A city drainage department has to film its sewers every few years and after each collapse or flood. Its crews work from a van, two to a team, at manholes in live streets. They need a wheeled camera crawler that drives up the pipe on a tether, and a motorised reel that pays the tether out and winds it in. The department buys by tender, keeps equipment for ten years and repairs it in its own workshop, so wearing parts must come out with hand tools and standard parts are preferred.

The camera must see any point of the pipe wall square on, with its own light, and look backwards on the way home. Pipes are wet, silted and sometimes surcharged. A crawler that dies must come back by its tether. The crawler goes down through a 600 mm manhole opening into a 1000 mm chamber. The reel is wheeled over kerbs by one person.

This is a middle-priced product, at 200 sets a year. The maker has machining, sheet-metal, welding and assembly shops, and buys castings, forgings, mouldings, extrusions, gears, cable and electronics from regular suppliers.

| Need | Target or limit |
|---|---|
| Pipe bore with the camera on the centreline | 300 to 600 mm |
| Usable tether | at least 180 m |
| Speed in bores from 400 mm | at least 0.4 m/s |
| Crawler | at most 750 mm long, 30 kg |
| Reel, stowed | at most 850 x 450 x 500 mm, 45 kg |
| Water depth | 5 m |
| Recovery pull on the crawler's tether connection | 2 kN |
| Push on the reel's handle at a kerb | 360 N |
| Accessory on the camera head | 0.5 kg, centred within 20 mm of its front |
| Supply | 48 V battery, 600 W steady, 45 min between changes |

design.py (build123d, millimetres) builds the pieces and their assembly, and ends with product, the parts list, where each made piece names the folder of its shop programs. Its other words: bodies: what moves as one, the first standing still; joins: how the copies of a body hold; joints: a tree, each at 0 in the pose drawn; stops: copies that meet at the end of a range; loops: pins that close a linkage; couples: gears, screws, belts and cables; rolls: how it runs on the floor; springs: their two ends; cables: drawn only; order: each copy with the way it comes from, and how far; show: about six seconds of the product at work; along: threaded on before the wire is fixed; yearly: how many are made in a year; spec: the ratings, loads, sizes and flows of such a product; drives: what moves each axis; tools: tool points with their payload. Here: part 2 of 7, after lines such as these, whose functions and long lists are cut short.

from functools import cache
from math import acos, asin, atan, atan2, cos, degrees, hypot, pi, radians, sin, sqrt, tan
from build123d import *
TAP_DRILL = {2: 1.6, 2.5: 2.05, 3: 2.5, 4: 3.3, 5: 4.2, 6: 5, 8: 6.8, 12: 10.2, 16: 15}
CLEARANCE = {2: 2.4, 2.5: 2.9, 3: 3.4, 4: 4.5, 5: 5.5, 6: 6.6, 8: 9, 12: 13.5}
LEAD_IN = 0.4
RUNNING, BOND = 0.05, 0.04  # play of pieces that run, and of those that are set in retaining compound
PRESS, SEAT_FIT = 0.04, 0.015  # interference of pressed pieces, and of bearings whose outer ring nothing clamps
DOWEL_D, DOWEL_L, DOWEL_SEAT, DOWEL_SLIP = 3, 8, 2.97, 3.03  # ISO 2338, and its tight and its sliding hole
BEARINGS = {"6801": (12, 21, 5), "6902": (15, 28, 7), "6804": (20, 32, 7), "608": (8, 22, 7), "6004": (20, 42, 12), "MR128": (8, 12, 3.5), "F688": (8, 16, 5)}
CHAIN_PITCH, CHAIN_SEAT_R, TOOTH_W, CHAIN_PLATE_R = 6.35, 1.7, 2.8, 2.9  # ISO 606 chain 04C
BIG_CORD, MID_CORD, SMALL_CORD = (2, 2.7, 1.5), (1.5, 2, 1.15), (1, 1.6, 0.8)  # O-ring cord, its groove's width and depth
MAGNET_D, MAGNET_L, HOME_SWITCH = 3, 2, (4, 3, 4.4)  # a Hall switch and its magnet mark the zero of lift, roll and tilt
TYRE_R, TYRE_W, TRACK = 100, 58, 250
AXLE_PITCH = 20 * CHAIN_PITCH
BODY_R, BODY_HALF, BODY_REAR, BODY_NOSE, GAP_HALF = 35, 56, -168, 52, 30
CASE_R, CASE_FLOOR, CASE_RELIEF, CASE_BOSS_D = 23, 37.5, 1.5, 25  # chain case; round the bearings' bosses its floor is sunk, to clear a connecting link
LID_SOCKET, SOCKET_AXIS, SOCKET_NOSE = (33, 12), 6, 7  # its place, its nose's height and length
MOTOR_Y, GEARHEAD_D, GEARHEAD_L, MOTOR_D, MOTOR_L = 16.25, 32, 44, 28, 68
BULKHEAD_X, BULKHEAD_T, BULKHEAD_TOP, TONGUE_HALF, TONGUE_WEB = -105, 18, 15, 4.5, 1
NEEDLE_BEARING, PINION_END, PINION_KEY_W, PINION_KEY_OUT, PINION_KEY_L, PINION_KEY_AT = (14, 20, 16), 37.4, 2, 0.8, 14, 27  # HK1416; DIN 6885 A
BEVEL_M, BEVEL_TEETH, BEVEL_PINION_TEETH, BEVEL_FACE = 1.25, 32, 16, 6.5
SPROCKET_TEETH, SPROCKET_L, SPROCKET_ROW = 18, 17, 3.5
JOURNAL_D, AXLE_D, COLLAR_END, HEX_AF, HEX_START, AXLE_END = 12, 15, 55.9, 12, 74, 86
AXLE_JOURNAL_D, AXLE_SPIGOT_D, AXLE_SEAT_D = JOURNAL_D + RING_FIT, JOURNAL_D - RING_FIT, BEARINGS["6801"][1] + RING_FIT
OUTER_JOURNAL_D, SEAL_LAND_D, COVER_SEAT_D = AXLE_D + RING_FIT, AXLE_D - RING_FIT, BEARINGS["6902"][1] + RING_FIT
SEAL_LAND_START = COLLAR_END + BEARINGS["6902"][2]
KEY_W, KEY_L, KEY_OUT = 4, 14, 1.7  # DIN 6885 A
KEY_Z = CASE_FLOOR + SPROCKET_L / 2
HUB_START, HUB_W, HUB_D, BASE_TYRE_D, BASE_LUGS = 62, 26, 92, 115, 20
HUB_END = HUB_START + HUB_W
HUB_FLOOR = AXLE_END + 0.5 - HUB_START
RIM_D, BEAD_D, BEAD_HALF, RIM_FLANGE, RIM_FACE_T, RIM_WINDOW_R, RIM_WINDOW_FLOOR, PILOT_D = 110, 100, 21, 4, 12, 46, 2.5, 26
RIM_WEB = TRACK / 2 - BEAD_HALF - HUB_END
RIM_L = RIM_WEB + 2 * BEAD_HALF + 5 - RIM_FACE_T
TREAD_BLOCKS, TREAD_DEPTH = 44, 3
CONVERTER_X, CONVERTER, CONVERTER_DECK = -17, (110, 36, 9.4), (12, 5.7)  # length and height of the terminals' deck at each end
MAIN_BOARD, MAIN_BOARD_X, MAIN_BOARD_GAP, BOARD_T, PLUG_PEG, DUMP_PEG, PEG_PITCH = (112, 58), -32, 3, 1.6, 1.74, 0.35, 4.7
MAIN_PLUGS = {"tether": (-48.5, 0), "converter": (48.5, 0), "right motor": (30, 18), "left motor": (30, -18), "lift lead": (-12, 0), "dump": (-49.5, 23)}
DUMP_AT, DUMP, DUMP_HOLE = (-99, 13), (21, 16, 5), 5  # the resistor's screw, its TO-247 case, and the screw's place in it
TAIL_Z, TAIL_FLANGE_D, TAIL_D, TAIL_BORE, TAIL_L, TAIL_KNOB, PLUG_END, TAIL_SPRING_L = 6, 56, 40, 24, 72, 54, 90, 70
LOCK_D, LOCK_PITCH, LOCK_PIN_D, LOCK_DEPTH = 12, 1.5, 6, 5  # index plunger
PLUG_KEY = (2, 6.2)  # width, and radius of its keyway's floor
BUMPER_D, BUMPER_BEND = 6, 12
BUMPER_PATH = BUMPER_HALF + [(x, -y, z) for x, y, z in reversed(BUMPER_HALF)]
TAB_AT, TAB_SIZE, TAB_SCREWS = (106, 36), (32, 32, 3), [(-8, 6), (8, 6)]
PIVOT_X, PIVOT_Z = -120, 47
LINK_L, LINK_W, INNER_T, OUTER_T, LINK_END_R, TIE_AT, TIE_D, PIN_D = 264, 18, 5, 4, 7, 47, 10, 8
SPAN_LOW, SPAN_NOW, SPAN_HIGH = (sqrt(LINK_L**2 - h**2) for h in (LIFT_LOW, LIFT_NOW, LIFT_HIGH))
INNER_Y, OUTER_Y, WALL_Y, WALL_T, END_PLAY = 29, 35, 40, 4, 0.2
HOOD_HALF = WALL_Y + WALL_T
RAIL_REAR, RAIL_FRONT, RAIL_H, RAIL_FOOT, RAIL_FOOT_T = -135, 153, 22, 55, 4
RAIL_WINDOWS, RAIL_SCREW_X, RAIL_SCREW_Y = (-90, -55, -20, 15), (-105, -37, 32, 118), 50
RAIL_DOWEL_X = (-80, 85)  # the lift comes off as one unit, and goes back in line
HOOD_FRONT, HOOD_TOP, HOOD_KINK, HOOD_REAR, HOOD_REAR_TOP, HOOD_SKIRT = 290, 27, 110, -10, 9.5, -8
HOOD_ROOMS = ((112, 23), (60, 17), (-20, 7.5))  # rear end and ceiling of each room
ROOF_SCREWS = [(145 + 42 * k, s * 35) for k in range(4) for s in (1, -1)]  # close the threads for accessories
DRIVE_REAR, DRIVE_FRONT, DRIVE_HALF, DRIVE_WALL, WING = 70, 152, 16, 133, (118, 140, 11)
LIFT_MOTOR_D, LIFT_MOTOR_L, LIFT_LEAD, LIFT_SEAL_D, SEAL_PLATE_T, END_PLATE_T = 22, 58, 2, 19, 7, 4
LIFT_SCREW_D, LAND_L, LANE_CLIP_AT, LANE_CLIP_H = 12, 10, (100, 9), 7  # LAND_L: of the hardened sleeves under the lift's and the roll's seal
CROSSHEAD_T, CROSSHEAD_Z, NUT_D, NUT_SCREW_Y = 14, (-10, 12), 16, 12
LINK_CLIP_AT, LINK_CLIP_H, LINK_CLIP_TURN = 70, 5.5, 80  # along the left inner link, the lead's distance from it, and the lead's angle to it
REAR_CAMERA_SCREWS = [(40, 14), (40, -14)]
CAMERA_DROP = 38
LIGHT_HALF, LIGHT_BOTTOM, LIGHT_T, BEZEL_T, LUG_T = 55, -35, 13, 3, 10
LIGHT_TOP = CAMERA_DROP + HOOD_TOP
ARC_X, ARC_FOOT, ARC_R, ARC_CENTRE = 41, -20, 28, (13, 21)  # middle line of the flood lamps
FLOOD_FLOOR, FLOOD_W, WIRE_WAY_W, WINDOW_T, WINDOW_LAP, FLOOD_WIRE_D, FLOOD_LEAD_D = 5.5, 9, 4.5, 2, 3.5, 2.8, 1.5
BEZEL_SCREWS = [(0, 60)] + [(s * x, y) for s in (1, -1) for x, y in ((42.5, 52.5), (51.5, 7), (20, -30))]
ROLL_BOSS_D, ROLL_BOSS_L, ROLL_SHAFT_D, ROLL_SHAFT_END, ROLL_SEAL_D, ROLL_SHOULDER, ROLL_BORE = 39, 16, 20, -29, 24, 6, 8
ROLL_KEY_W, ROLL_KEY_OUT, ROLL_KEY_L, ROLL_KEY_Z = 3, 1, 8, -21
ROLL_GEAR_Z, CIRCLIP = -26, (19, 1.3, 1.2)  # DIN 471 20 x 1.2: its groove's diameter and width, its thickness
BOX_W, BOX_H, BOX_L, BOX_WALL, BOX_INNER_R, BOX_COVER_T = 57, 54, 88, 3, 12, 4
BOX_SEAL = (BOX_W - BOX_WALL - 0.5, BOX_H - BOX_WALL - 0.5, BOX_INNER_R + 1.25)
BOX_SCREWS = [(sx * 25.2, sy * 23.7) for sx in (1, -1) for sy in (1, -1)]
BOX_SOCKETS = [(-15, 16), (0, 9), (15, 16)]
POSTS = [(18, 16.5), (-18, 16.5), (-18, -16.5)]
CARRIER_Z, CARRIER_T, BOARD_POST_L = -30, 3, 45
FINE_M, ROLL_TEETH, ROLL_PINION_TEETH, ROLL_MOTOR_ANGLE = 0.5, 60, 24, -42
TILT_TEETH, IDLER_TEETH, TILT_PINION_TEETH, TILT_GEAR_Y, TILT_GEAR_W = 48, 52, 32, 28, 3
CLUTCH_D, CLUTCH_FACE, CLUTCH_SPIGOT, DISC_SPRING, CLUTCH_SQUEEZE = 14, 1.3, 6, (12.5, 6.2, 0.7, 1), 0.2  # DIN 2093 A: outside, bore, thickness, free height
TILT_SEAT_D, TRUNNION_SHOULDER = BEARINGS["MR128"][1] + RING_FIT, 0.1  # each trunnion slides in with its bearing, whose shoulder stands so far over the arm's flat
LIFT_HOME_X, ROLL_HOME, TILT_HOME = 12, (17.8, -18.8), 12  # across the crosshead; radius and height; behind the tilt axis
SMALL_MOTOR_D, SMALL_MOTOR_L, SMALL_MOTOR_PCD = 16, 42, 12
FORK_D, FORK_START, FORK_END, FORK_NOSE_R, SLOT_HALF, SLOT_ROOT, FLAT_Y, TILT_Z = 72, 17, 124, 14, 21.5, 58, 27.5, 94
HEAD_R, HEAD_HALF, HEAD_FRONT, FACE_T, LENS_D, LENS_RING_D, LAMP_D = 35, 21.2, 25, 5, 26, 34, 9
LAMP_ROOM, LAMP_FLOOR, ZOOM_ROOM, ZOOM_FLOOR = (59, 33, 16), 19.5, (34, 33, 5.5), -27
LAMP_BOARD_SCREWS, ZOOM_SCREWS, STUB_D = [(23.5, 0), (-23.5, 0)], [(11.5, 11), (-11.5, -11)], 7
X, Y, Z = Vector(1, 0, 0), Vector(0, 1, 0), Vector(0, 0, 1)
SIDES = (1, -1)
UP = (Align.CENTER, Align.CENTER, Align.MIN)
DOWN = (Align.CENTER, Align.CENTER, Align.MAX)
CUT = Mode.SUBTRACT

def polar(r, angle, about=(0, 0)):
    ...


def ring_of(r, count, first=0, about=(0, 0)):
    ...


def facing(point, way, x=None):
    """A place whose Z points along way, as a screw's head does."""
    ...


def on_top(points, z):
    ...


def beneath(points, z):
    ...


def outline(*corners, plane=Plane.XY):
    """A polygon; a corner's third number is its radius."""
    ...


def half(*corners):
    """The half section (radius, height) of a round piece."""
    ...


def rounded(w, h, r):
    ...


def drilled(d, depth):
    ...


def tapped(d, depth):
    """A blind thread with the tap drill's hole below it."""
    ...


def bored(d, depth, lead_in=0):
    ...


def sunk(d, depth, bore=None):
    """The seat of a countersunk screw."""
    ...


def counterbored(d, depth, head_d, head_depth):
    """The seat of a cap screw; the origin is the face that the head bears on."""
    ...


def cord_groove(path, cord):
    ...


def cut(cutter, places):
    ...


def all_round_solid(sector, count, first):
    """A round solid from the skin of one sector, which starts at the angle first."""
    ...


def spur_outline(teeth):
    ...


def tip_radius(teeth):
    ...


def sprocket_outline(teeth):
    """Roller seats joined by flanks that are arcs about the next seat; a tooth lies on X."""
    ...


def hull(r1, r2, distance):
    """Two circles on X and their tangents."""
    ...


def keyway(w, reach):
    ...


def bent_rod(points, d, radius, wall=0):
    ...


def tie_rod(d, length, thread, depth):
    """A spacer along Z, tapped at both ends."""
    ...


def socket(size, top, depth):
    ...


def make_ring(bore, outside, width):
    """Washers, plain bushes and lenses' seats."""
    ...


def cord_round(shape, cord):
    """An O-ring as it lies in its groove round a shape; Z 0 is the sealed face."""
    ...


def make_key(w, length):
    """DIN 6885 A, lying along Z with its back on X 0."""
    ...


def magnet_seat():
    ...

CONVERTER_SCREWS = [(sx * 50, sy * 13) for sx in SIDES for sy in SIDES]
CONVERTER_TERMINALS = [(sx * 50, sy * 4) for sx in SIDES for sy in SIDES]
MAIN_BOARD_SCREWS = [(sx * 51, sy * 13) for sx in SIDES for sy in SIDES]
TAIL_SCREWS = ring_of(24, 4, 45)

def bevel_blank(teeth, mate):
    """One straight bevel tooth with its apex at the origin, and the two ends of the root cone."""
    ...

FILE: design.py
@cache
def make_bevel_pinion():
    """Its hardened, ground hub is the needle bearing's inner race."""
    tooth, toe, heel = bevel_blank(BEVEL_PINION_TEETH, BEVEL_TEETH)
    hub = NEEDLE_BEARING[0] / 2
    with BuildPart() as gear:
        revolve(half((4.015, toe[1]), toe, heel, (hub, heel[1] + 0.8), (hub, PINION_END - 0.5), (hub - 0.5, PINION_END), (4.015, PINION_END)), Axis.Z)
        with PolarLocations(0, BEVEL_PINION_TEETH, 180 / BEVEL_PINION_TEETH):
            add(tooth)
        extrude(Pos(0, 0, PINION_KEY_AT - PINION_KEY_L / 2 - 0.5) * keyway(PINION_KEY_W, 4 + PINION_KEY_OUT + 0.1), PINION_END, dir=Z, mode=CUT)
    return gear.part


def axle_blank(inner_end, stock=0):
    """Journals, collar, seal land and wheel end, with the wheel screw's thread; stock is left on journals and land for grinding"""
    r, land, collar = AXLE_JOURNAL_D / 2 + stock, OUTER_JOURNAL_D / 2 + stock, CASE_FLOOR + SPROCKET_L
    with BuildPart() as axle:
        revolve(half((0, inner_end), (r - stock - 0.5, inner_end), (r, inner_end + 0.5 + stock), (r, collar), (9, collar), (9, COLLAR_END), (land, COLLAR_END), (land, HEX_START), (7, HEX_START), (7, AXLE_END - 1), (6, AXLE_END), (0, AXLE_END)), Axis.Z)
        cut(tapped(6, 12), [Pos(0, 0, AXLE_END)])
    return axle.part


def stub_axle(inner_end):
    with BuildPart() as axle:
        add(axle_blank(inner_end))
        with BuildSketch(Plane.XY.offset(SEAL_LAND_START)):  # the outer bearing passes the seal land without scoring it
            Circle(AXLE_D)
            Circle(SEAL_LAND_D / 2, mode=CUT)
        extrude(amount=AXLE_END - SEAL_LAND_START, mode=CUT)
        with BuildSketch(Plane.XY.offset(HEX_START)):
            Circle(AXLE_D)
            RegularPolygon(HEX_AF / 2, 6, major_radius=False, mode=CUT)
        extrude(amount=AXLE_END - HEX_START, mode=CUT)
        cut(make_key(KEY_W, KEY_L), [Pos(JOURNAL_D / 2 + KEY_OUT - KEY_W, 0, KEY_Z)])
    return axle.part


AXLE_START, DRIVE_AXLE_START = CASE_FLOOR - BEARINGS["6801"][2], TONGUE_WEB / 2


@cache
def make_axle():
    return stub_axle(AXLE_START)


@cache
def make_drive_axle():
    """Inboard of its journal a spigot slides through the bevel gear and into the bearing in the bulkhead's tongue"""
    with BuildPart() as axle:
        add(stub_axle(DRIVE_AXLE_START))
        with BuildSketch():
            Circle(AXLE_D / 2)
            Circle(AXLE_SPIGOT_D / 2, mode=CUT)
        extrude(amount=AXLE_START, mode=CUT)
        with Locations((0, 0, MOTOR_Y)):
            Cylinder(2, 20, rotation=(90, 0, 0), mode=CUT)
    return axle.part


SPROCKET_BORE, SPROCKET_KEYWAY = JOURNAL_D + 0.03, JOURNAL_D / 2 + KEY_OUT + 0.1
END_ROWS, DOUBLE_ROWS = (SPROCKET_ROW,), (SPROCKET_ROW, SPROCKET_L - SPROCKET_ROW)


def sprocket_blank(rows):
    """Hub, tooth rings and a nose at each end, one to bear on the inner bearing's inner ring and one on the axle's collar"""
    r, hub, nose, tip = SPROCKET_BORE / 2, 12, 8.8, tip_radius(SPROCKET_TEETH)
    rings = [c for z in rows for c in ((hub, z - TOOTH_W / 2), (tip, z - TOOTH_W / 2), (tip, z + TOOTH_W / 2), (hub, z + TOOTH_W / 2))]
    with BuildPart() as blank:
        revolve(half((r, LEAD_IN), (r + LEAD_IN, 0), (nose, 0), (nose, 0.5), (hub, 0.5), *rings, (hub, SPROCKET_L - 0.5), (nose, SPROCKET_L - 0.5), (nose, SPROCKET_L), (r + LEAD_IN, SPROCKET_L), (r, SPROCKET_L - LEAD_IN)), Axis.Z)
    return blank.part


def sprocket(rows):
    with BuildPart() as wheel:
        add(sprocket_blank(rows))
        extrude(sprocket_outline(SPROCKET_TEETH), SPROCKET_L, dir=Z, mode=Mode.INTERSECT)
        extrude(keyway(KEY_W, SPROCKET_KEYWAY), SPROCKET_L, dir=Z, mode=CUT)
    return wheel.part


@cache
def make_end_sprocket():
    return sprocket(END_ROWS)


@cache
def make_double_sprocket():
    return sprocket(DOUBLE_ROWS)


@cache
def make_converter():
    """A potted converter with its base plate on Z 0, and two screw terminals on the deck at each end"""
    (length, width, height), (deck_l, deck_h) = CONVERTER, CONVERTER_DECK
    with BuildPart() as brick:
        extrude(rounded(length, width, 2), deck_h)
        Box(length - 2 * deck_l, width, height, align=UP)
        with Locations(*CONVERTER_TERMINALS):
            Cylinder(2.5, height - 1, align=UP)
        cut(sunk(3, deck_h), on_top(CONVERTER_SCREWS, deck_h))
    return brick.part


def bare_board(shape, holes, d):
    with BuildPart() as board:
        extrude(shape, BOARD_T, dir=Z)
        if holes:
            cut(bored(d, BOARD_T), on_top(holes, BOARD_T))
    return board.part


def make_main_board():
    # of the Micro-Fit 43045 and 43650 headers; the converter's has eight ways and two pegs
    pegs = [(x + (DUMP_PEG if name == "dump" else PLUG_PEG) * x / abs(x), y + s * PEG_PITCH / 2)
            for name, (x, y) in MAIN_PLUGS.items() if name != "lift lead" for s in (SIDES if name == "converter" else (0,))]
    with BuildPart() as board:
        add(bare_board(rounded(*MAIN_BOARD, 6), MAIN_BOARD_SCREWS, 3.2))
        cut(bored(3, BOARD_T), on_top(pegs, BOARD_T))
    return board.part


def make_dump_resistor():
    """Burns what the drive motors give back; lid and body take the heat. The origin is its screw"""
    length, width, t = DUMP
    with BuildPart() as resistor:
        extrude(Pos(DUMP_HOLE - length / 2, 0) * rounded(length, width, 1), t)
        cut(bored(CLEARANCE[3], t), [Pos(0, 0, t)])
    return resistor.part


@cache
def make_fill_valve():
    with BuildPart() as valve:
        extrude(socket(10, 0, 0), 2)
        revolve(half((0, -6), (4, -6), (4, 5, 1), (0, 5)), Axis.Z)
    return valve.part


# ---------------------------------------------------------------- tail
TAIL_FLANGE_T = 4


def tail_tube_blank():
    r, bore = TAIL_D / 2, TAIL_BORE / 2 + RUNNING
    with BuildPart() as tube:
        revolve(half((bore, 0), (TAIL_FLANGE_D / 2, 0), (TAIL_FLANGE_D / 2, TAIL_FLANGE_T), (r, TAIL_FLANGE_T), (r, TAIL_L - 1), (r - 1, TAIL_L), (bore + 0.8, TAIL_L), (bore, TAIL_L - 0.8)), Axis.Z)
    return tube.part


def make_tail_tube():
    """Takes 2 kN of the tether's pull off the contacts: a sprung plunger, which stays in the tube, drops into a groove round the plug."""
    with BuildPart() as tube:
        add(tail_tube_blank())
        cut(bored(CLEARANCE[4], TAIL_FLANGE_T), on_top(TAIL_SCREWS, TAIL_FLANGE_T))
        cut(bored(LOCK_D, (TAIL_D - TAIL_BORE) / 2 + 3), [facing((TAIL_D / 2, 0, TAIL_KNOB), X)])
    return tube.part


def make_tether_socket():
    with BuildPart() as plug:
        revolve(half((0, -16), (8, -16), (8, 0), (10, 0), (10, 4), (7, 4), (7, 16), (0, 16)), Axis.Z)
        extrude(Pos(PLUG_KEY[1], 0, 4) * keyway(PLUG_KEY[0] + 0.1, 2), 12, dir=Z, mode=CUT)
    return plug.part


TAIL_SPRING_D, TAIL_SPRING_WIRE, TAIL_SPRING_GRIP = 15, 1.5, 0.2  # the spring is wound that much under its spigot


def make_tether_plug():
    """Its key finds the socket's keyway wherever the socket's thread has left it; the lock's groove runs all round"""
    r, spigot = TAIL_BORE / 2, (TAIL_SPRING_D + TAIL_SPRING_GRIP) / 2 - TAIL_SPRING_WIRE
    floor, play = r - LOCK_DEPTH - 0.5, LOCK_PIN_D / 2 + 0.15
    groove = [(r, TAIL_KNOB - play), (floor, TAIL_KNOB - play, 0.4), (floor, TAIL_KNOB + play, 0.4), (r, TAIL_KNOB + play)]
    with BuildPart() as plug:
        revolve(half((7.05, 4), (r - 1, 4), (r, 5), *groove, (r, PLUG_END - 3), (r - 3, PLUG_END), (spigot, PLUG_END), (spigot, PLUG_END + 12), (4.6, PLUG_END + 12), (4.6, 30), (0, 30), (0, 16.2), (7.05, 16.2)), Axis.Z)
        extrude(Pos(PLUG_KEY[1] + 0.1, 0, 5) * keyway(PLUG_KEY[0], 2), 12, dir=Z)
    return plug.part


LOCK_THREAD = (LOCK_DEPTH + 0.6, 20)


def make_locking_plunger():
    """Its spring holds the hardened pin in; only a pull on the knob draws it. Body, pin and knob are drawn as one"""
    (start, end), pin = LOCK_THREAD, LOCK_PIN_D / 2
    with BuildPart() as plunger:
        revolve(half((0, 0), (pin - 0.4, 0), (pin, 0.4), (pin, start), (LOCK_D / 2, start), (LOCK_D / 2, 27), (9, 28), (9, 36, 3), (0, 36)), Axis.Z)
        extrude(socket(14, end, 0), 4)
    return plunger.part


def make_tail_spring():
    """A coil that keeps the tether from kinking, drawn as the tube it fills"""
    return make_ring(TAIL_SPRING_D - 2 * TAIL_SPRING_WIRE, TAIL_SPRING_D, TAIL_SPRING_L)


def make_bumper():
    return bent_rod(BUMPER_PATH, BUMPER_D, BUMPER_BEND)


@cache
def make_bumper_tab():
    with BuildPart() as tab:
        extrude(rounded(*TAB_SIZE[:2], 3), TAB_SIZE[2])
        cut(bored(CLEARANCE[4], TAB_SIZE[2]), on_top(TAB_SCREWS, TAB_SIZE[2]))
    return tab.part


# ---------------------------------------------------------------- wheels
WHEEL_SCREWS = [polar(25, a) for a in (25, 155, 205, 335)]
RIM_SCREWS = [polar(45, a) for a in (50, 130, 230, 310)]
HUB_HEX, HUB_PILOT_HOLE, RIM_BORE, RIM_LIP, RIM_SCREW_SEAT, VALVE_HOLE = HEX_AF + RUNNING, 11.8, 76, 80, 10, 8.5


def hub_blank():
    r, pilot, dish = HUB_D / 2, PILOT_D / 2 - RUNNING / 2, HEX_START - HUB_START
    with BuildPart() as hub:
        revolve(half((21, 0), (r - 0.5, 0), (r, 0.5), (r, HUB_W - 0.5), (r - 0.5, HUB_W), (pilot, HUB_W), (pilot, HUB_W + 2.5), (pilot - 0.5, HUB_W + 3), (10, HUB_W + 3), (10, HUB_FLOOR), (HUB_PILOT_HOLE / 2, HUB_FLOOR), (HUB_PILOT_HOLE / 2, dish), (20, dish), (20, 1)), Axis.Z)
    return hub.part


@cache
def make_hub():
    with BuildPart() as hub:
        add(hub_blank())
        extrude(socket(HUB_HEX, 0, 0), HUB_W, mode=CUT)
        cut(tapped(5, 10.5), on_top(WHEEL_SCREWS, HUB_W))
    return hub.part


@cache
def make_base_tyre():
    """Rubber with cross lugs, tapered outward to sit in a small pipe."""
    r, seat = BASE_TYRE_D / 2, HUB_D / 2
    with BuildPart() as tyre:
        revolve(half((seat, 0.5), (seat - 0.5, 0), (r, 0, 2), (r, 15, 12), (r - 6, HUB_W, 2), (seat - 0.5, HUB_W), (seat, HUB_W - 0.5)), Axis.Z)
        with BuildPart(mode=Mode.PRIVATE) as groove:
            extrude(half((r - 5, 3), (r + 2, 3), (r + 2, HUB_W), (r - 9, HUB_W)), 3.5, both=True)
        with PolarLocations(0, BASE_LUGS):
            add(groove.part, mode=CUT)
    return tyre.part


def rim_blank():
    pilot, flange = PILOT_D / 2, RIM_WEB - RIM_FLANGE
    with BuildPart() as rim:
        revolve(half((pilot, 0.5), (pilot + 0.5, 0), (31.5, 0), (32, 0.5), (32, flange), (RIM_D / 2 - 1, flange), (RIM_D / 2, flange + 1), (RIM_D / 2, RIM_WEB), (BEAD_D / 2, RIM_WEB), (BEAD_D / 2, RIM_L - 0.5), (BEAD_D / 2 - 0.5, RIM_L),
                     (RIM_LIP / 2 - RUNNING / 2, RIM_L), (RIM_LIP / 2 - RUNNING / 2, RIM_L + 1.5), (RIM_LIP / 2 - 0.5, RIM_L + 2), (RIM_BORE / 2, RIM_L + 2), (RIM_BORE / 2, RIM_WEB), (pilot, RIM_WEB)), Axis.Z)
    return rim.part


@cache
def make_rim():
    """Inner half of the split rim, in one with the extender that bolts to the base wheel."""
    with BuildPart() as rim:
        add(rim_blank())
        cut(bored(CLEARANCE[5], RIM_WEB), on_top(WHEEL_SCREWS, RIM_WEB))
        cut(counterbored(4, RIM_L, 7.5, RIM_SCREW_SEAT), beneath(RIM_SCREWS, RIM_WEB - RIM_FLANGE + RIM_SCREW_SEAT))
        cut(bored(VALVE_HOLE, 14), [facing((BEAD_D / 2, 0, TRACK / 2 - HUB_END), X)])  # for the tube's bent valve, behind a large window
    return rim.part


def rim_face_blank():
    flange, lip = RIM_FACE_T - 5, RIM_LIP / 2
    with BuildPart() as face:
        revolve(half((0, flange), (lip, flange), (lip, LEAD_IN), (lip + LEAD_IN, 0), (BEAD_D / 2 - 0.5, 0), (BEAD_D / 2, 0.5), (BEAD_D / 2, flange), (RIM_D / 2, flange), (RIM_D / 2, RIM_FACE_T, 2), (0, RIM_FACE_T)), Axis.Z)
    return face.part


@cache
def make_rim_face():
    """Outer half of the rim: four flared spokes between two large and two small windows."""
    with BuildPart() as face:
        add(rim_face_blank())
        with BuildSketch(Plane.XY.offset(RIM_WINDOW_FLOOR)) as windows:
            with Locations((36, 0), (-36, 0), (0, 58), (0, -58)):
                Circle(32)
            Circle(RIM_WINDOW_R, mode=Mode.INTERSECT)
            fillet([v for v in windows.vertices() if abs(v.Y) > 10 and abs(v.X) > 10], 5.5)
        extrude(amount=RIM_FACE_T, mode=CUT)
        cut(tapped(4, 7.5), beneath(RIM_SCREWS, 0))
    return face.part


@cache
def make_tyre():
    """Pneumatic tyre 200 x 58 with block tread; its beads are stretched over the rim. It is drawn solid, without its tube and valve"""
    seat, wall, floor, step = 0.98 * BEAD_D / 2, TYRE_W / 2, TYRE_R - TREAD_DEPTH, 360 / TREAD_BLOCKS
    with BuildPart() as block:
        with BuildSketch(Plane.XZ):
            with BuildLine():
                Polyline((57, 25), (55.3, BEAD_HALF), (seat, BEAD_HALF), (seat, -BEAD_HALF), (55.3, -BEAD_HALF), (57, -25))
                ThreePointArc((97.5, -17), (TYRE_R, 0), (97.5, 17))
                for s in SIDES:
                    ThreePointArc((57, s * 25), (74, s * wall), (88, s * 27))
                    ThreePointArc((88, s * 27), (94, s * 23.3), (97.5, s * 17))
            make_face()
            for z, w, r in ((0, 1.6, floor + 1), (14, 2.2, floor - 1.5), (-14, 2.2, floor - 1.5)):
                with Locations((r, z)):
                    Rectangle(10, w, align=(Align.MIN, Align.CENTER), mode=CUT)
        revolve(axis=Axis.Z, revolution_arc=step)
        extrude(Rot(0, 0, 0.75 * step) * half((floor, -13.5), (floor, 13.5), (105, 13.5), (105, -13.5)), 1.8, both=True, mode=CUT)
        for s in SIDES:
            extrude(Rot(0, 0, 0.25 * step) * half((floor - 1, s * 14.5), (92.5, s * 21), (83, s * 28.8), (105, s * 28.8), (105, s * 14.5)), 1.8, both=True, mode=CUT)
    return all_round_solid(block.part, TREAD_BLOCKS, 0).clean()


# ---------------------------------------------------------------- lift
SLOT_W = PIN_D + RUNNING
WING_SCREWS = [(WING[0] + 5, 17), (WING[1] - 5, 17)]
LUG_SCREW = (HOOD_FRONT - LUG_T / 2, 17)
DRIVE_SCREWS = [(sx * 12.3, sy * 12.3) for sx in SIDES for sy in SIDES]
DRIVE_SEAL = (26.5, 26.5, 13.25)
LIFT_MOTOR_SCREWS = ring_of(7.5, 3, 90)
LIFT_BEARING_X = DRIVE_FRONT - BEARINGS["608"][2]
LANE_CLIPS = [facing((s * DRIVE_HALF, LANE_CLIP_AT[1], LANE_CLIP_AT[0]), s * X, Z) for s in SIDES]  # keep two leads beside the can, clear of links and tie


@cache
def make_left_rail():
    with BuildPart() as rail:
        with BuildSketch(Plane.XZ.offset(-WALL_Y)):
            add(outline((RAIL_REAR, 0), (RAIL_FRONT, 0, 6), (RAIL_FRONT, RAIL_H, 8), (RAIL_REAR, RAIL_H, 8)))
            with Locations((PIVOT_X, PIVOT_Z - BODY_R)):
                Circle(PIN_D / 2, mode=CUT)
                with Locations(((SPAN_LOW + SPAN_HIGH) / 2, 0)):
                    SlotCenterToCenter(SPAN_LOW - SPAN_HIGH, SLOT_W, mode=CUT)
            with Locations(*[(x, PIVOT_Z - BODY_R) for x in RAIL_WINDOWS]):
                SlotOverall(22, 9, mode=CUT)
        extrude(amount=-WALL_T)
        extrude(outline((RAIL_REAR, HOOD_HALF), (AXLE_PITCH, HOOD_HALF), (AXLE_PITCH, RAIL_FOOT), (RAIL_REAR, RAIL_FOOT)), RAIL_FOOT_T, dir=Z)
        cut(bored(CLEARANCE[4], RAIL_FOOT_T), on_top([(x, RAIL_SCREW_Y) for x in RAIL_SCREW_X], RAIL_FOOT_T))
        cut(bored(DOWEL_SLIP, RAIL_FOOT_T), on_top([(x, RAIL_SCREW_Y) for x in RAIL_DOWEL_X], RAIL_FOOT_T))
    return rail.part


def make_right_rail():
    with BuildPart() as rail:
        add(mirror(make_left_rail(), Plane.XZ, mode=Mode.PRIVATE))
    return rail.part


def link_blank():
    w, taper = LINK_W / 2, 24
    with BuildSketch() as sketch:
        add(hull(LINK_END_R, w, taper))
        with Locations(Pos(LINK_L, 0) * Rot(0, 0, 180)):
            add(hull(LINK_END_R, w, taper))
        with Locations((LINK_L / 2, 0)):
            Rectangle(LINK_L - 2 * taper, LINK_W)
    return sketch.sketch


@cache
def make_inner_link():
    """From the upper housing's rear pin down to the rail's slot; the tie's screw is sunk in the outer face."""
    with BuildPart() as link:
        extrude(link_blank(), INNER_T, dir=Z)
        cut(bored(5, INNER_T), on_top([(0, 0), (LINK_L / 2, 0), (LINK_L, 0)], INNER_T))
        cut(sunk(4, INNER_T), on_top([(TIE_AT, 0)], INNER_T))
        cut(bored(3, INNER_T), on_top([(LINK_CLIP_AT, 0)], INNER_T))
    return link.part


@cache
def make_outer_link():
    """From the rail's rear pin up to the crosshead."""
    with BuildPart() as link:
        extrude(link_blank(), OUTER_T, dir=Z)
        cut(bored(CLEARANCE[5], OUTER_T), [Pos(0, 0, OUTER_T)])
        cut(bored(PIN_D, OUTER_T), on_top([(LINK_L / 2, 0), (LINK_L, 0)], OUTER_T))
    return link.part


def make_link_tie():
    return tie_rod(TIE_D, 2 * INNER_Y, 4, 10)


def make_pivot_bar():
    return tie_rod(TIE_D, 2 * OUTER_Y, 5, 12)


SLEEVE_L = WALL_T + 2 * END_PLAY

COLLAR_Y, CROSSHEAD_HALF = WALL_Y - END_PLAY, OUTER_Y - END_PLAY
SHORT_COLLAR, LONG_COLLAR = COLLAR_Y - OUTER_Y - OUTER_T, COLLAR_Y - INNER_Y - INNER_T


def sleeve(collar, length):
    """A pivot's bronze sleeve, clamped by its screw; the collar spaces the pieces."""
    r = (PIN_D - RUNNING) / 2
    foot = [(2.6, -collar), (6, -collar), (6, 0), (r, 0)] if collar else [(2.6, 0), (r - 0.3, 0), (r, 0.3)]
    with BuildPart() as bush:
        revolve(half(*foot, (r, length - 0.3), (r - 0.3, length), (2.6, length)), Axis.Z)
    return bush.part


@cache
def make_short_sleeve():
    return sleeve(SHORT_COLLAR, SLEEVE_L)


@cache
def make_long_sleeve():
    return sleeve(LONG_COLLAR, SLEEVE_L)


@cache
def make_slider_sleeve():
    return sleeve(0, HOOD_HALF + END_PLAY - CROSSHEAD_HALF)


def make_upper_housing():
    with BuildPart() as hood:
        side = outline((HOOD_FRONT, HOOD_TOP), (HOOD_KINK, HOOD_TOP), (HOOD_REAR, HOOD_REAR_TOP, 5), (HOOD_REAR, HOOD_SKIRT, 8), (10, HOOD_SKIRT, 20), (HOOD_KINK, 15, 5.5), (HOOD_KINK, -1, 4), (152, -1, 6), (159, HOOD_SKIRT, 6), (HOOD_FRONT, HOOD_SKIRT), plane=Plane.XZ)
        extrude(side, HOOD_HALF, both=True)
        for rear, ceiling in HOOD_ROOMS:
            extrude(outline((rear, -WALL_Y, 5.5), (310, -WALL_Y), (310, WALL_Y), (rear, WALL_Y, 5.5), plane=Plane.XY.offset(ceiling)), 40, dir=-Z, mode=CUT)
        with BuildSketch(Plane.XZ):
            Circle(PIN_D / 2)
            with Locations(((SPAN_LOW + SPAN_HIGH) / 2, 0)):
                SlotCenterToCenter(SPAN_LOW - SPAN_HIGH, SLOT_W)
        extrude(amount=HOOD_HALF, both=True, mode=CUT)
        cut(bored(CLEARANCE[4], WALL_T), [facing((x, s * HOOD_HALF, z), s * Y) for s in SIDES for x, z in WING_SCREWS + [LUG_SCREW]])
        cut(tapped(3, 6), beneath(REAR_CAMERA_SCREWS, HOOD_ROOMS[2][1]))
        cut(sunk(2.5, HOOD_TOP - HOOD_ROOMS[0][1], 2.5), on_top(ROOF_SCREWS, HOOD_TOP))
    return hood.part


def make_lift_housing():
    """Sealed can of the lift motor with the screw's bearing seat; its wings reach the upper housing's sides. Z runs along the screw"""
    rear, front, foot = WING
    _, seat_d, seat_w = BEARINGS["608"]
    wing = WALL_Y - RUNNING
    with BuildPart() as can:
        extrude(Plane.XY.offset(DRIVE_REAR) * rounded(2 * DRIVE_HALF, 2 * DRIVE_HALF, 0.4), DRIVE_FRONT - DRIVE_REAR)
        right = [(DRIVE_HALF, 0), (DRIVE_HALF, foot, 5.5), (wing, foot), (wing, HOOD_ROOMS[0][1])]
        extrude(outline(*right, *[(-x, *rest) for x, *rest in reversed(right)], plane=Plane.XY.offset(rear)), front - rear, dir=Z)
        cut(bored(LIFT_MOTOR_D + 0.5, DRIVE_WALL - DRIVE_REAR, LEAD_IN), beneath([(0, 0)], DRIVE_REAR))
        cut(bored(seat_d, seat_w, LEAD_IN), [Pos(0, 0, DRIVE_FRONT)])
        cut(bored(20, DRIVE_FRONT - DRIVE_WALL - 3), [Pos(0, 0, DRIVE_FRONT)])
        cut(bored(7.1, 30), [Pos(0, 0, DRIVE_FRONT)])
        cut(bored(CLEARANCE[2], 3), on_top(LIFT_MOTOR_SCREWS, DRIVE_WALL + 3))
        cut(tapped(3, 7), on_top(DRIVE_SCREWS, DRIVE_FRONT) + beneath(DRIVE_SCREWS, DRIVE_REAR))
        cut(tapped(4, 8), [facing((s * wing, y, z), s * X) for s in SIDES for z, y in WING_SCREWS])
        cut(tapped(3, 4.6), LANE_CLIPS)
    return can.part


def make_seal_plate():
    """Takes the lift screw's pull from the bearing, and carries its lip seal"""
    with BuildPart() as plate:
        extrude(rounded(2 * DRIVE_HALF, 2 * DRIVE_HALF, 2), SEAL_PLATE_T)
        cut(cord_groove(DRIVE_SEAL, SMALL_CORD), beneath([(0, 0)], 0))
        cut(bored(LIFT_SEAL_D, 5, LEAD_IN), [Pos(0, 0, SEAL_PLATE_T)])
        cut(bored(14, SEAL_PLATE_T), [Pos(0, 0, SEAL_PLATE_T)])
        cut(sunk(3, SEAL_PLATE_T), on_top(DRIVE_SCREWS, SEAL_PLATE_T))
    return plate.part


def make_end_plate():
    """Closes the lift motor's can"""
    with BuildPart() as plate:
        extrude(rounded(2 * DRIVE_HALF, 2 * DRIVE_HALF, 2), END_PLATE_T)
        cut(cord_groove(DRIVE_SEAL, SMALL_CORD), beneath([(0, 0)], 0))
        cut(bored(8, END_PLATE_T), [Pos(0, 0, END_PLATE_T)])
        cut(sunk(3, END_PLATE_T), on_top(DRIVE_SCREWS, END_PLATE_T))
    return plate.part


def make_elbow_gland():
    """Cable gland M8 whose lead leaves along X, so that the link tie passes behind it"""
    with BuildPart() as gland:
        revolve(half((0, -END_PLATE_T), (4, -END_PLATE_T), (4, 0), (5.5, 0), (5.5, 11, 2), (0, 11)), Axis.Z)
        with Locations(facing((0, 0, SOCKET_AXIS), X)):
            Cylinder(4.5, 12, align=UP)
            Cylinder(1.6, 12, align=UP, mode=CUT)
        with Locations((0, 0, SOCKET_AXIS)):
            Cylinder(2.6, 12, align=DOWN, mode=CUT)
    return gland.part


@cache
def make_lane_clip():
    """Screw-in clip for a lead of 3 mm, which runs along X"""
    with BuildPart() as clip:
        Box(7, 7, LANE_CLIP_H + 3, align=UP)
        Cylinder(1.5, 3.8, align=DOWN)
        with Locations((0, 0, LANE_CLIP_H)):
            Cylinder(1.6, 7, rotation=(0, 90, 0), mode=CUT)
            Box(7, 2.2, 3, align=UP, mode=CUT)
    return clip.part


def make_link_clip():
    """Grips the middle of the blue lead, inside the links, and swivels with it; the lead runs along X. Stud and head are drawn as one"""
    with BuildPart() as clip:
        Cylinder(4.5, LINK_CLIP_H + 4, align=UP)
        Cylinder(1.5, INNER_T - 0.5, align=DOWN)
        with Locations((0, 0, LINK_CLIP_H)):
            Cylinder(2.5, 9, rotation=(0, 90, 0), mode=CUT)
            Box(9, 3.5, 4, align=UP, mode=CUT)
    return clip.part


def gearmotor(d, length, shaft, screws):
    with BuildPart() as motor:
        r = shaft / 2 + 0.03
        revolve(half((r, 1), (shaft / 2 + 1.5, 1), (shaft / 2 + 1.5, 0), (d / 2, 0), (d / 2, -length), (0, -length), (0, -8.1), (r + 1, -8.1), (r + 1, -5.9), (r, -5.9)), Axis.Z)
        cut(bored(2, 5), on_top(screws, 0))
    return motor.part


def output_shaft(d, length, flat=0):
    with BuildPart() as shaft:
        revolve(half((0, -8), (d / 2 + 0.8, -8), (d / 2 + 0.8, -6), (d / 2, -6), (d / 2, length - 0.3), (d / 2 - 0.3, length), (0, length)), Axis.Z)
        if flat:
            with Locations((d - flat, 0, 3)):
                Box(d, d, length, align=UP, mode=CUT)
    return shaft.part


def make_lift_motor():
    return gearmotor(LIFT_MOTOR_D, LIFT_MOTOR_L, 4, LIFT_MOTOR_SCREWS)


def make_lift_shaft():
    return output_shaft(4, 14, 0.5)


LIFT_SCREW_END, LIFT_SCREW_TIP = DRIVE_WALL + 6, HOOD_FRONT - LUG_T - 3


def make_lift_screw():
    """Tr12 x 2, which locks itself; its end is turned below the thread's root of 9.5 for sleeve, bearing and M8, with a D socket for the motor"""
    r, shoulder = LIFT_SCREW_D / 2, DRIVE_FRONT + LAND_L
    with BuildPart() as screw:
        revolve(half((0, LIFT_SCREW_END), (3.5, LIFT_SCREW_END), (4, LIFT_SCREW_END + 0.5), (4, shoulder), (r, shoulder), (r, LIFT_SCREW_TIP - 1), (r - 1, LIFT_SCREW_TIP), (0, LIFT_SCREW_TIP)), Axis.Z)
        with BuildSketch(Plane.XY.offset(LIFT_SCREW_END)):
            Circle(2.02)
            with Locations((3.52, 0)):
                Rectangle(4, 5, mode=CUT)
        extrude(amount=9, mode=CUT)
    return screw.part


@cache
def make_wear_sleeve(bore, outside):
    """Hardened and plunge-ground, for a lip seal to run on; the seal goes on over its chamfer"""
    r = outside / 2
    with BuildPart() as sleeve:
        revolve(half((bore / 2 + 0.015, 0), (r - 0.3, 0), (r, 0.8), (r, LAND_L), (bore / 2 + 0.015, LAND_L)), Axis.Z)
    return sleeve.part


def make_lift_nut():
    with BuildPart() as nut:
        Cylinder(NUT_D / 2, CROSSHEAD_T)
        extrude(Plane.XY.offset(CROSSHEAD_T / 2) * rounded(32, 18, 9), 3)
        Cylinder(LIFT_SCREW_D / 2 + 0.03, 30, mode=CUT)
        cut(bored(CLEARANCE[3], 3), on_top([(s * NUT_SCREW_Y, 0) for s in SIDES], CROSSHEAD_T / 2 + 3))
    return nut.part


LIFT_MAGNET = facing((LIFT_HOME_X, CROSSHEAD_Z[0], 0), -Y)


def make_crosshead():
    """X across, Z along the screw"""
    low, high = CROSSHEAD_Z
    with BuildPart() as bar:
        extrude(outline((-CROSSHEAD_HALF, low, 1), (CROSSHEAD_HALF, low, 1), (CROSSHEAD_HALF, high, 1), (-CROSSHEAD_HALF, high, 1)), CROSSHEAD_T / 2, both=True)
        cut(bored(NUT_D + RUNNING, CROSSHEAD_T, LEAD_IN), [Pos(0, 0, CROSSHEAD_T / 2)])
        cut(tapped(3, 8), on_top([(s * NUT_SCREW_Y, 0) for s in SIDES], CROSSHEAD_T / 2))
        cut(tapped(5, 11.5), [facing((s * CROSSHEAD_HALF, 0, 0), s * X) for s in SIDES])
        cut(magnet_seat(), [LIFT_MAGNET])
    return bar.part


def make_rear_camera():
    """Sealed camera with two lamps, hanging from Z 0 and looking along -X"""
    with BuildPart() as camera:
        extrude(outline((-8, -22, 3), (46, -22, 3), (46, 22, 3), (-8, 22, 3)), 3, dir=-Z)
        extrude(outline((-8, -22, 3), (26, -22, 3), (26, 22, 3), (-8, 22, 3)), 18, dir=-Z)
        cut(bored(CLEARANCE[3], 3), on_top(REAR_CAMERA_SCREWS, 0))
        for y, d in ((0, 12), (13, 7), (-13, 7)):
            cut(bored(d, 1.5, 0.8), [facing((-8, y, -9), -X)])
    return camera.part


# ---------------------------------------------------------------- camera
ROLL_MOTOR_AT = polar(FINE_M * (ROLL_TEETH + ROLL_PINION_TEETH) / 2, ROLL_MOTOR_ANGLE)
SMALL_MOTOR_SCREWS = [(0, s * SMALL_MOTOR_PCD / 2) for s in SIDES]
ROLL_MOTOR = Pos(*ROLL_MOTOR_AT, CARRIER_Z - CARRIER_T) * Rot(0, 0, ROLL_MOTOR_ANGLE)
SLIP_RING_SCREWS = [(0, s * 9.5) for s in SIDES]
FLOOD_WIRE_X = 23.7
BOX_VALVE = facing((0, -BOX_H / 2, -20), -Y)
ARMS = [facing((0, s * FLAT_Y, 0), s * Y, s * X) for s in SIDES]  # on each arm's flat: Z out, -Y forward


def arch(width, gap=0):
    """The flood lamps' band round the fork; with a gap it is two arcs."""
    (cx, cy), w = ARC_CENTRE, width / 2
    with BuildSketch() as band:
        with BuildLine():
            for r in (ARC_R - w, ARC_R + w):
                Line((cx + r, ARC_FOOT), (cx + r, cy))
                CenterArc(ARC_CENTRE, r, 0, 90)
            ThreePointArc((ARC_X - w, ARC_FOOT), (ARC_X, ARC_FOOT - w), (ARC_X + w, ARC_FOOT))
            low, high = cy + ARC_R - w, cy + ARC_R + w
            if gap:
                ThreePointArc((cx, low), (cx - w, cy + ARC_R), (cx, high))
            else:
                Polyline((cx, low), (0, low), (0, high), (cx, high))
        make_face()
        mirror(about=Plane.YZ)
    return band.sketch


def lamp_room(wider=0):
    """The flood lamps' pocket and the way of their wires to the camera box, or an outline so much wider all round"""
    width = WIRE_WAY_W + 2 * wider
    with BuildSketch() as room:
        add(arch(FLOOD_W + 2 * wider))
        add(Pos((FLOOD_WIRE_X + ARC_X) / 2, 0) * rounded(ARC_X - FLOOD_WIRE_X + width, width, width / 2))
        fillet(room.vertices().sort_by_distance((ARC_X - FLOOD_W / 2 - wider, 0, 0))[:2], WINDOW_LAP + 1.5 - wider)
    return room.sketch


WINDOW_REBATE = WINDOW_LAP + 0.2


def light_outline():
    return outline((-LIGHT_HALF, LIGHT_BOTTOM, 22), (LIGHT_HALF, LIGHT_BOTTOM, 22), (LIGHT_HALF, LIGHT_TOP, 30), (-LIGHT_HALF, LIGHT_TOP, 30))


LUG_HALF, LUG_Y = WALL_Y - RUNNING, (CAMERA_DROP + 8, CAMERA_DROP + HOOD_ROOMS[0][1])


def make_light_plate():
    _, seat_d, seat_w = BEARINGS["6804"]
    with BuildPart() as plate:
        extrude(light_outline(), LIGHT_T, dir=Z)
        Cylinder(ROLL_BOSS_D / 2, ROLL_BOSS_L, align=DOWN)
        extrude(outline((-LUG_HALF, LUG_Y[0]), (LUG_HALF, LUG_Y[0]), (LUG_HALF, LUG_Y[1], 1), (-LUG_HALF, LUG_Y[1], 1)), LUG_T, dir=-Z)
        # seats of the roll bearings and the lip seal
        cut(bored(seat_d - SEAT_FIT, LIGHT_T - ROLL_SHOULDER + seat_w, LEAD_IN), [Pos(0, 0, LIGHT_T)])
        cut(bored(seat_d - SEAT_FIT, seat_w, LEAD_IN), beneath([(0, 0)], -ROLL_BOSS_L))
        cut(bored(29, LIGHT_T + ROLL_BOSS_L), [Pos(0, 0, LIGHT_T)])
        # flood lamps' pocket, the way of their wires, and the window's rebate with an O-ring's groove in its ledge
        ledge = Plane.XY.offset(LIGHT_T - WINDOW_T)
        extrude(Plane.XY.offset(FLOOD_FLOOR) * arch(FLOOD_W), LIGHT_T, dir=Z, mode=CUT)
        extrude(Plane.XY.offset(FLOOD_FLOOR + BOARD_T) * lamp_room(), LIGHT_T, dir=Z, mode=CUT)
        extrude(ledge * lamp_room(WINDOW_REBATE), LIGHT_T, dir=Z, mode=CUT)
        with BuildSketch(ledge):
            add(lamp_room((WINDOW_REBATE + MID_CORD[1]) / 2))
            add(lamp_room((WINDOW_REBATE - MID_CORD[1]) / 2), mode=CUT)
        extrude(amount=MID_CORD[2], dir=-Z, mode=CUT)
        cut(bored(FLOOD_WIRE_D, FLOOD_FLOOR + BOARD_T), [Pos(FLOOD_WIRE_X, 0, FLOOD_FLOOR + BOARD_T)])
        cut(cord_groove(BOX_SEAL, SMALL_CORD), beneath([(0, 0)], 0))
        cut(counterbored(2.5, LIGHT_T, 5, 3), on_top(BOX_SCREWS, LIGHT_T - 3))
        cut(tapped(2.5, 6), on_top(BEZEL_SCREWS, LIGHT_T))
        cut(tapped(3, 7), beneath(POSTS, 0))
        cut(tapped(4, 8), [facing((s * LUG_HALF, CAMERA_DROP + LUG_SCREW[1], -LUG_T / 2), s * X) for s in SIDES])
    return plate.part


BEZEL_EDGE = 1


def make_bezel():
    with BuildPart() as bezel:
        extrude(light_outline(), BEZEL_T, dir=Z)
        chamfer(bezel.edges().group_by(Axis.Z)[-1], BEZEL_EDGE)
        extrude(arch(11, gap=1), BEZEL_T, dir=Z, mode=CUT)
        cut(bored(ROLL_SEAL_D + 2, BEZEL_T), [Pos(0, 0, BEZEL_T)])
        cut(bored(CLEARANCE[2.5], BEZEL_T), on_top(BEZEL_SCREWS, BEZEL_T))
        cut(sunk(2.5, BEZEL_T), on_top(BEZEL_SCREWS, BEZEL_T - 0.1))
    return bezel.part


def make_flood_window():
    """The bezel presses it on an O-ring, on which it is free to grow; its tongue closes the wires' way."""
    with BuildPart() as window:
        extrude(lamp_room(WINDOW_LAP), WINDOW_T, dir=Z)
    return window.part


def make_window_seal():
    return cord_round(lamp_room(WINDOW_REBATE / 2), MID_CORD)


def make_lead_potting():
    """Shuts the lamps' pocket off from the camera's gas"""
    return make_ring(FLOOD_LEAD_D, FLOOD_WIRE_D, FLOOD_FLOOR)


FLOOD_BOARD_W = FLOOD_W - 0.5


def make_flood_board():
    return bare_board(arch(FLOOD_BOARD_W), [], 0)


def box_room(gap=0):
    return rounded(BOX_W - 2 * (BOX_WALL + gap), BOX_H - 2 * (BOX_WALL + gap), BOX_INNER_R - gap)


def make_camera_box():
    with BuildPart() as box:
        extrude(rounded(BOX_W, BOX_H, 3), -BOX_L)
        extrude(box_room(), -BOX_L, mode=CUT)
        cut(tapped(2.5, 7), on_top(BOX_SCREWS, 0) + beneath(BOX_SCREWS, -BOX_L))
        cut(bored(8, BOX_WALL), [BOX_VALVE])
    return box.part


def make_box_cover():
    with BuildPart() as cover:
        extrude(rounded(BOX_W, BOX_H, 3), BOX_COVER_T)
        cut(cord_groove(BOX_SEAL, SMALL_CORD), beneath([(0, 0)], 0))
        cut(bored(CLEARANCE[2.5], BOX_COVER_T), on_top(BOX_SCREWS, BOX_COVER_T))
        cut(bored(8, BOX_COVER_T), on_top(BOX_SOCKETS, BOX_COVER_T))
    return cover.part


CARRIER_WAY, CARRIER_WAY_D = (0, 18), 7  # for the flood lamps' lead


@cache
def make_grommet(hole, wall):
    r = hole / 2
    with BuildPart() as grommet:
        revolve(half((r - 1.5, -1.5), (r + 1, -1.5, 0.7), (r + 1, 0), (r, 0), (r, wall), (r + 1, wall), (r + 1, wall + 1.5, 0.7), (r - 1.5, wall + 1.5)), Axis.Z)
    return grommet.part


def make_carrier():
    """Holds the roll motor and the slip ring"""
    with BuildPart() as plate:
        extrude(box_room(0.5), CARRIER_T)
        cut(bored(CLEARANCE[3], CARRIER_T), on_top(POSTS, CARRIER_T))
        cut(bored(12.6, CARRIER_T), [Pos(0, 0, CARRIER_T)])
        cut(bored(2, CARRIER_T), on_top(SLIP_RING_SCREWS, CARRIER_T))
        motor = Pos(*ROLL_MOTOR_AT) * Rot(0, 0, ROLL_MOTOR_ANGLE)
        cut(bored(6.1, CARRIER_T), [motor * Pos(0, 0, CARRIER_T)])
        cut(bored(CLEARANCE[2], CARRIER_T), [motor * p for p in on_top(SMALL_MOTOR_SCREWS, CARRIER_T)])
        cut(bored(CARRIER_WAY_D, CARRIER_T), on_top([CARRIER_WAY], CARRIER_T))
    return plate.part


CAMERA_BOARD_SCREWS = [(-x, y) for x, y in POSTS]


def make_camera_board():
    return bare_board(box_room(0.5), CAMERA_BOARD_SCREWS, 3.2)


@cache
def make_small_motor():
    return gearmotor(SMALL_MOTOR_D, SMALL_MOTOR_L, 3, SMALL_MOTOR_SCREWS)


def make_small_shaft():
    return output_shaft(3, 7.5, 0.5)


def make_roll_shaft():
    return output_shaft(3, 12, 0.5)


def make_capsule_stator():
    """Capsule slip ring, 12 ways, behind its flange."""
    with BuildPart() as ring:
        revolve(half((4.03, 3), (6.25, 3), (6.25, -20), (0, -20), (0, -12.1), (5.2, -12.1), (5.2, -9.9), (4.03, -9.9)), Axis.Z)
        with BuildSketch():
            SlotOverall(24, 12.5, rotation=90)
            Circle(6, mode=CUT)
        extrude(amount=-2)
        cut(bored(CLEARANCE[2], 2), on_top(SLIP_RING_SCREWS, 0))
    return ring.part


def make_capsule_rotor():
    with BuildPart() as ring:
        revolve(half((0, -12), (5, -12), (5, -10), (3.9, -10), (3.9, 11.5), (3.4, 12), (2.5, 12), (2.5, -4), (0, -4)), Axis.Z)
    return ring.part


def tip_of(teeth):
    return FINE_M * (teeth / 2 + 1)


def spur_gear(blank, teeth, start, width):
    with BuildPart() as gear:
        add(blank)
        add(make_ring(FINE_M * (teeth - 2.8), 2 * tip_of(teeth) + 1, width).moved(Pos(0, 0, start)), mode=CUT)
        rim = Face(spur_outline(teeth).face().outer_wire(), [Wire.make_circle(FINE_M * (teeth - 2.8) / 2)])
        extrude(Pos(0, 0, start) * rim, width, dir=Z)
    return gear.part


ROLL_GEAR_W, ROLL_GEAR_L, ROLL_HUB_R = 5, -ROLL_GEAR_Z - ROLL_BOSS_L - 0.1, 13.5
ROLL_KEYWAY, ROLL_KEY_SIDE = ROLL_SHAFT_D / 2 + ROLL_KEY_OUT + 0.1, Rot(0, 0, -90)
ROLL_KEY = ROLL_KEY_SIDE * Pos(ROLL_SHAFT_D / 2 + ROLL_KEY_OUT - ROLL_KEY_W, 0, ROLL_KEY_Z)
ROLL_MAGNET = facing((0, -ROLL_HUB_R, ROLL_HOME[1] - ROLL_GEAR_Z), -Y)


def roll_gear_blank():
    bore, tip, nose = ROLL_SHAFT_D / 2 + 0.015, tip_of(ROLL_TEETH), 12.1
    with BuildPart() as blank:
        revolve(half((bore, 0), (tip, 0), (tip, ROLL_GEAR_W), (ROLL_HUB_R, ROLL_GEAR_W), (ROLL_HUB_R, ROLL_GEAR_L - 0.3), (nose, ROLL_GEAR_L - 0.3), (nose, ROLL_GEAR_L), (bore + LEAD_IN, ROLL_GEAR_L), (bore, ROLL_GEAR_L - LEAD_IN)), Axis.Z)
    return blank.part


def make_roll_gear():
    with BuildPart() as gear:
        add(spur_gear(roll_gear_blank(), ROLL_TEETH, 0, ROLL_GEAR_W))
        extrude(keyway(ROLL_KEY_W, ROLL_KEYWAY), ROLL_GEAR_L, dir=Z, mode=CUT)
        cut(drilled(MAGNET_D + 0.1, MAGNET_L), [ROLL_MAGNET])
    return gear.part


def make_circlip():
    """Behind the roll gear: with gear and bearings it holds the fork in against gas pressure and a snag"""
    groove, _, t = CIRCLIP
    with BuildPart() as clip:
        with BuildSketch():
            with Locations((-0.5, 0)):
                Circle(groove / 2 + 2.1)
            with Locations(*[(groove / 2 + 1.6, s * 2.8) for s in SIDES]):
                Circle(2.1)
                Circle(1, mode=CUT)
            Circle(groove / 2, mode=CUT)
            add(keyway(1.6, groove), mode=CUT)
        extrude(amount=t)
    return clip.part


PINION_BORE, PINION_FLAT = 3.04, 1.02  # the bore is broached to the gearmotor's 3 mm shaft with its flat


def plain_gear_blank(teeth, bore, width, boss=0):
    foot = [(bore / 2, -boss), (4, -boss), (4, 0)] if boss else [(bore / 2, 0)]
    with BuildPart() as blank:
        revolve(half(*foot, (tip_of(teeth), 0), (tip_of(teeth), width), (bore / 2, width)), Axis.Z)
    return blank.part


ROLL_PINION = (ROLL_PINION_TEETH, ROLL_GEAR_W)
TILT_PINION = (TILT_PINION_TEETH, TILT_GEAR_W)
TILT_IDLER = (IDLER_TEETH, DOWEL_SLIP, TILT_GEAR_W, 0.4)


def motor_pinion(teeth, width):
    with BuildPart() as pinion:
        add(spur_gear(plain_gear_blank(teeth, 0, width), teeth, 0, width))
        with BuildSketch():
            Circle(PINION_BORE / 2)
            split(bisect_by=Plane.YZ.offset(PINION_FLAT), keep=Keep.BOTTOM)
        extrude(amount=width, mode=CUT)
    return pinion.part


def make_roll_pinion():
    return motor_pinion(*ROLL_PINION)


def make_tilt_pinion():
    return motor_pinion(*TILT_PINION)


def make_tilt_idler():
    return spur_gear(plain_gear_blank(*TILT_IDLER), IDLER_TEETH, 0, TILT_GEAR_W)


GEAR_RISE = TILT_GEAR_Y - FLAT_Y


def trunnion_stem():
    """From the arm's flat inward: bearing seat, then the stub that is bonded into the head."""
    stub, shoulder, tip = (STUB_D - BOND) / 2, HEAD_HALF - FLAT_Y, ZOOM_ROOM[1] / 2 - FLAT_Y
    return [(stub - 0.3, tip), (stub, tip + 0.6), (stub, shoulder), (3.8, shoulder), (4, shoulder + 0.5), (4, TRUNNION_SHOULDER), (4.7, TRUNNION_SHOULDER)], tip


GEAR_TOP = GEAR_RISE + TILT_GEAR_W
CLUTCH_TOP = GEAR_TOP + DISC_SPRING[3] - CLUTCH_SQUEEZE


def tilt_gear_blank():
    bore, recess, tip = CLUTCH_SPIGOT / 2 + 0.015, CLUTCH_D / 2 + 0.2, tip_of(TILT_TEETH)
    with BuildPart() as blank:
        revolve(half((bore, CLUTCH_FACE), (recess, CLUTCH_FACE), (recess, GEAR_RISE), (tip, GEAR_RISE), (tip, GEAR_TOP), (bore, GEAR_TOP)), Axis.Z)
    return blank.part


def make_tilt_gear():
    """A disc spring presses it on the trunnion's collar with 600 N: it slips at 0.8 N m, two fifths of what its teeth bear."""
    return spur_gear(tilt_gear_blank(), TILT_TEETH, GEAR_RISE, TILT_GEAR_W)


def make_tilt_trunnion():
    """The clutch's screw seats on its spigot; the same thread takes a puller"""
    stem, tip = trunnion_stem()
    collar, spigot = CLUTCH_D / 2, CLUTCH_SPIGOT / 2
    with BuildPart() as pin:
        revolve(half((0, tip), *stem, (4.7, 0.4), (collar, 0.4), (collar, CLUTCH_FACE), (spigot, CLUTCH_FACE), (spigot, CLUTCH_TOP), (0, CLUTCH_TOP)), Axis.Z)
        cut(tapped(4, 7.5), [Pos(0, 0, CLUTCH_TOP)])
    return pin.part


def make_disc_spring():
    """At its free height, which the screw's head takes down."""
    outside, bore, t, height = DISC_SPRING
    with BuildPart() as spring:
        revolve(half((bore / 2, height - t), (outside / 2, 0), (outside / 2, t), (bore / 2, height)), Axis.Z)
    return spring.part


def make_hollow_trunnion():
    """Its M5 thread takes a puller"""
    stem, tip = trunnion_stem()
    core = TAP_DRILL[5] / 2
    with BuildPart() as pin:
        revolve(half((core, tip), *stem, (4.7, 1.2), (3, 1.2), (2.5, 0.7), (2.5, -4), (core, -4)), Axis.Z)
    return pin.part


def barrel_corners():
    r = FORK_D / 2
    return [(r - 1, FORK_START), (r, FORK_START + 1), (r, FORK_END, FORK_NOSE_R), (0, FORK_END)]
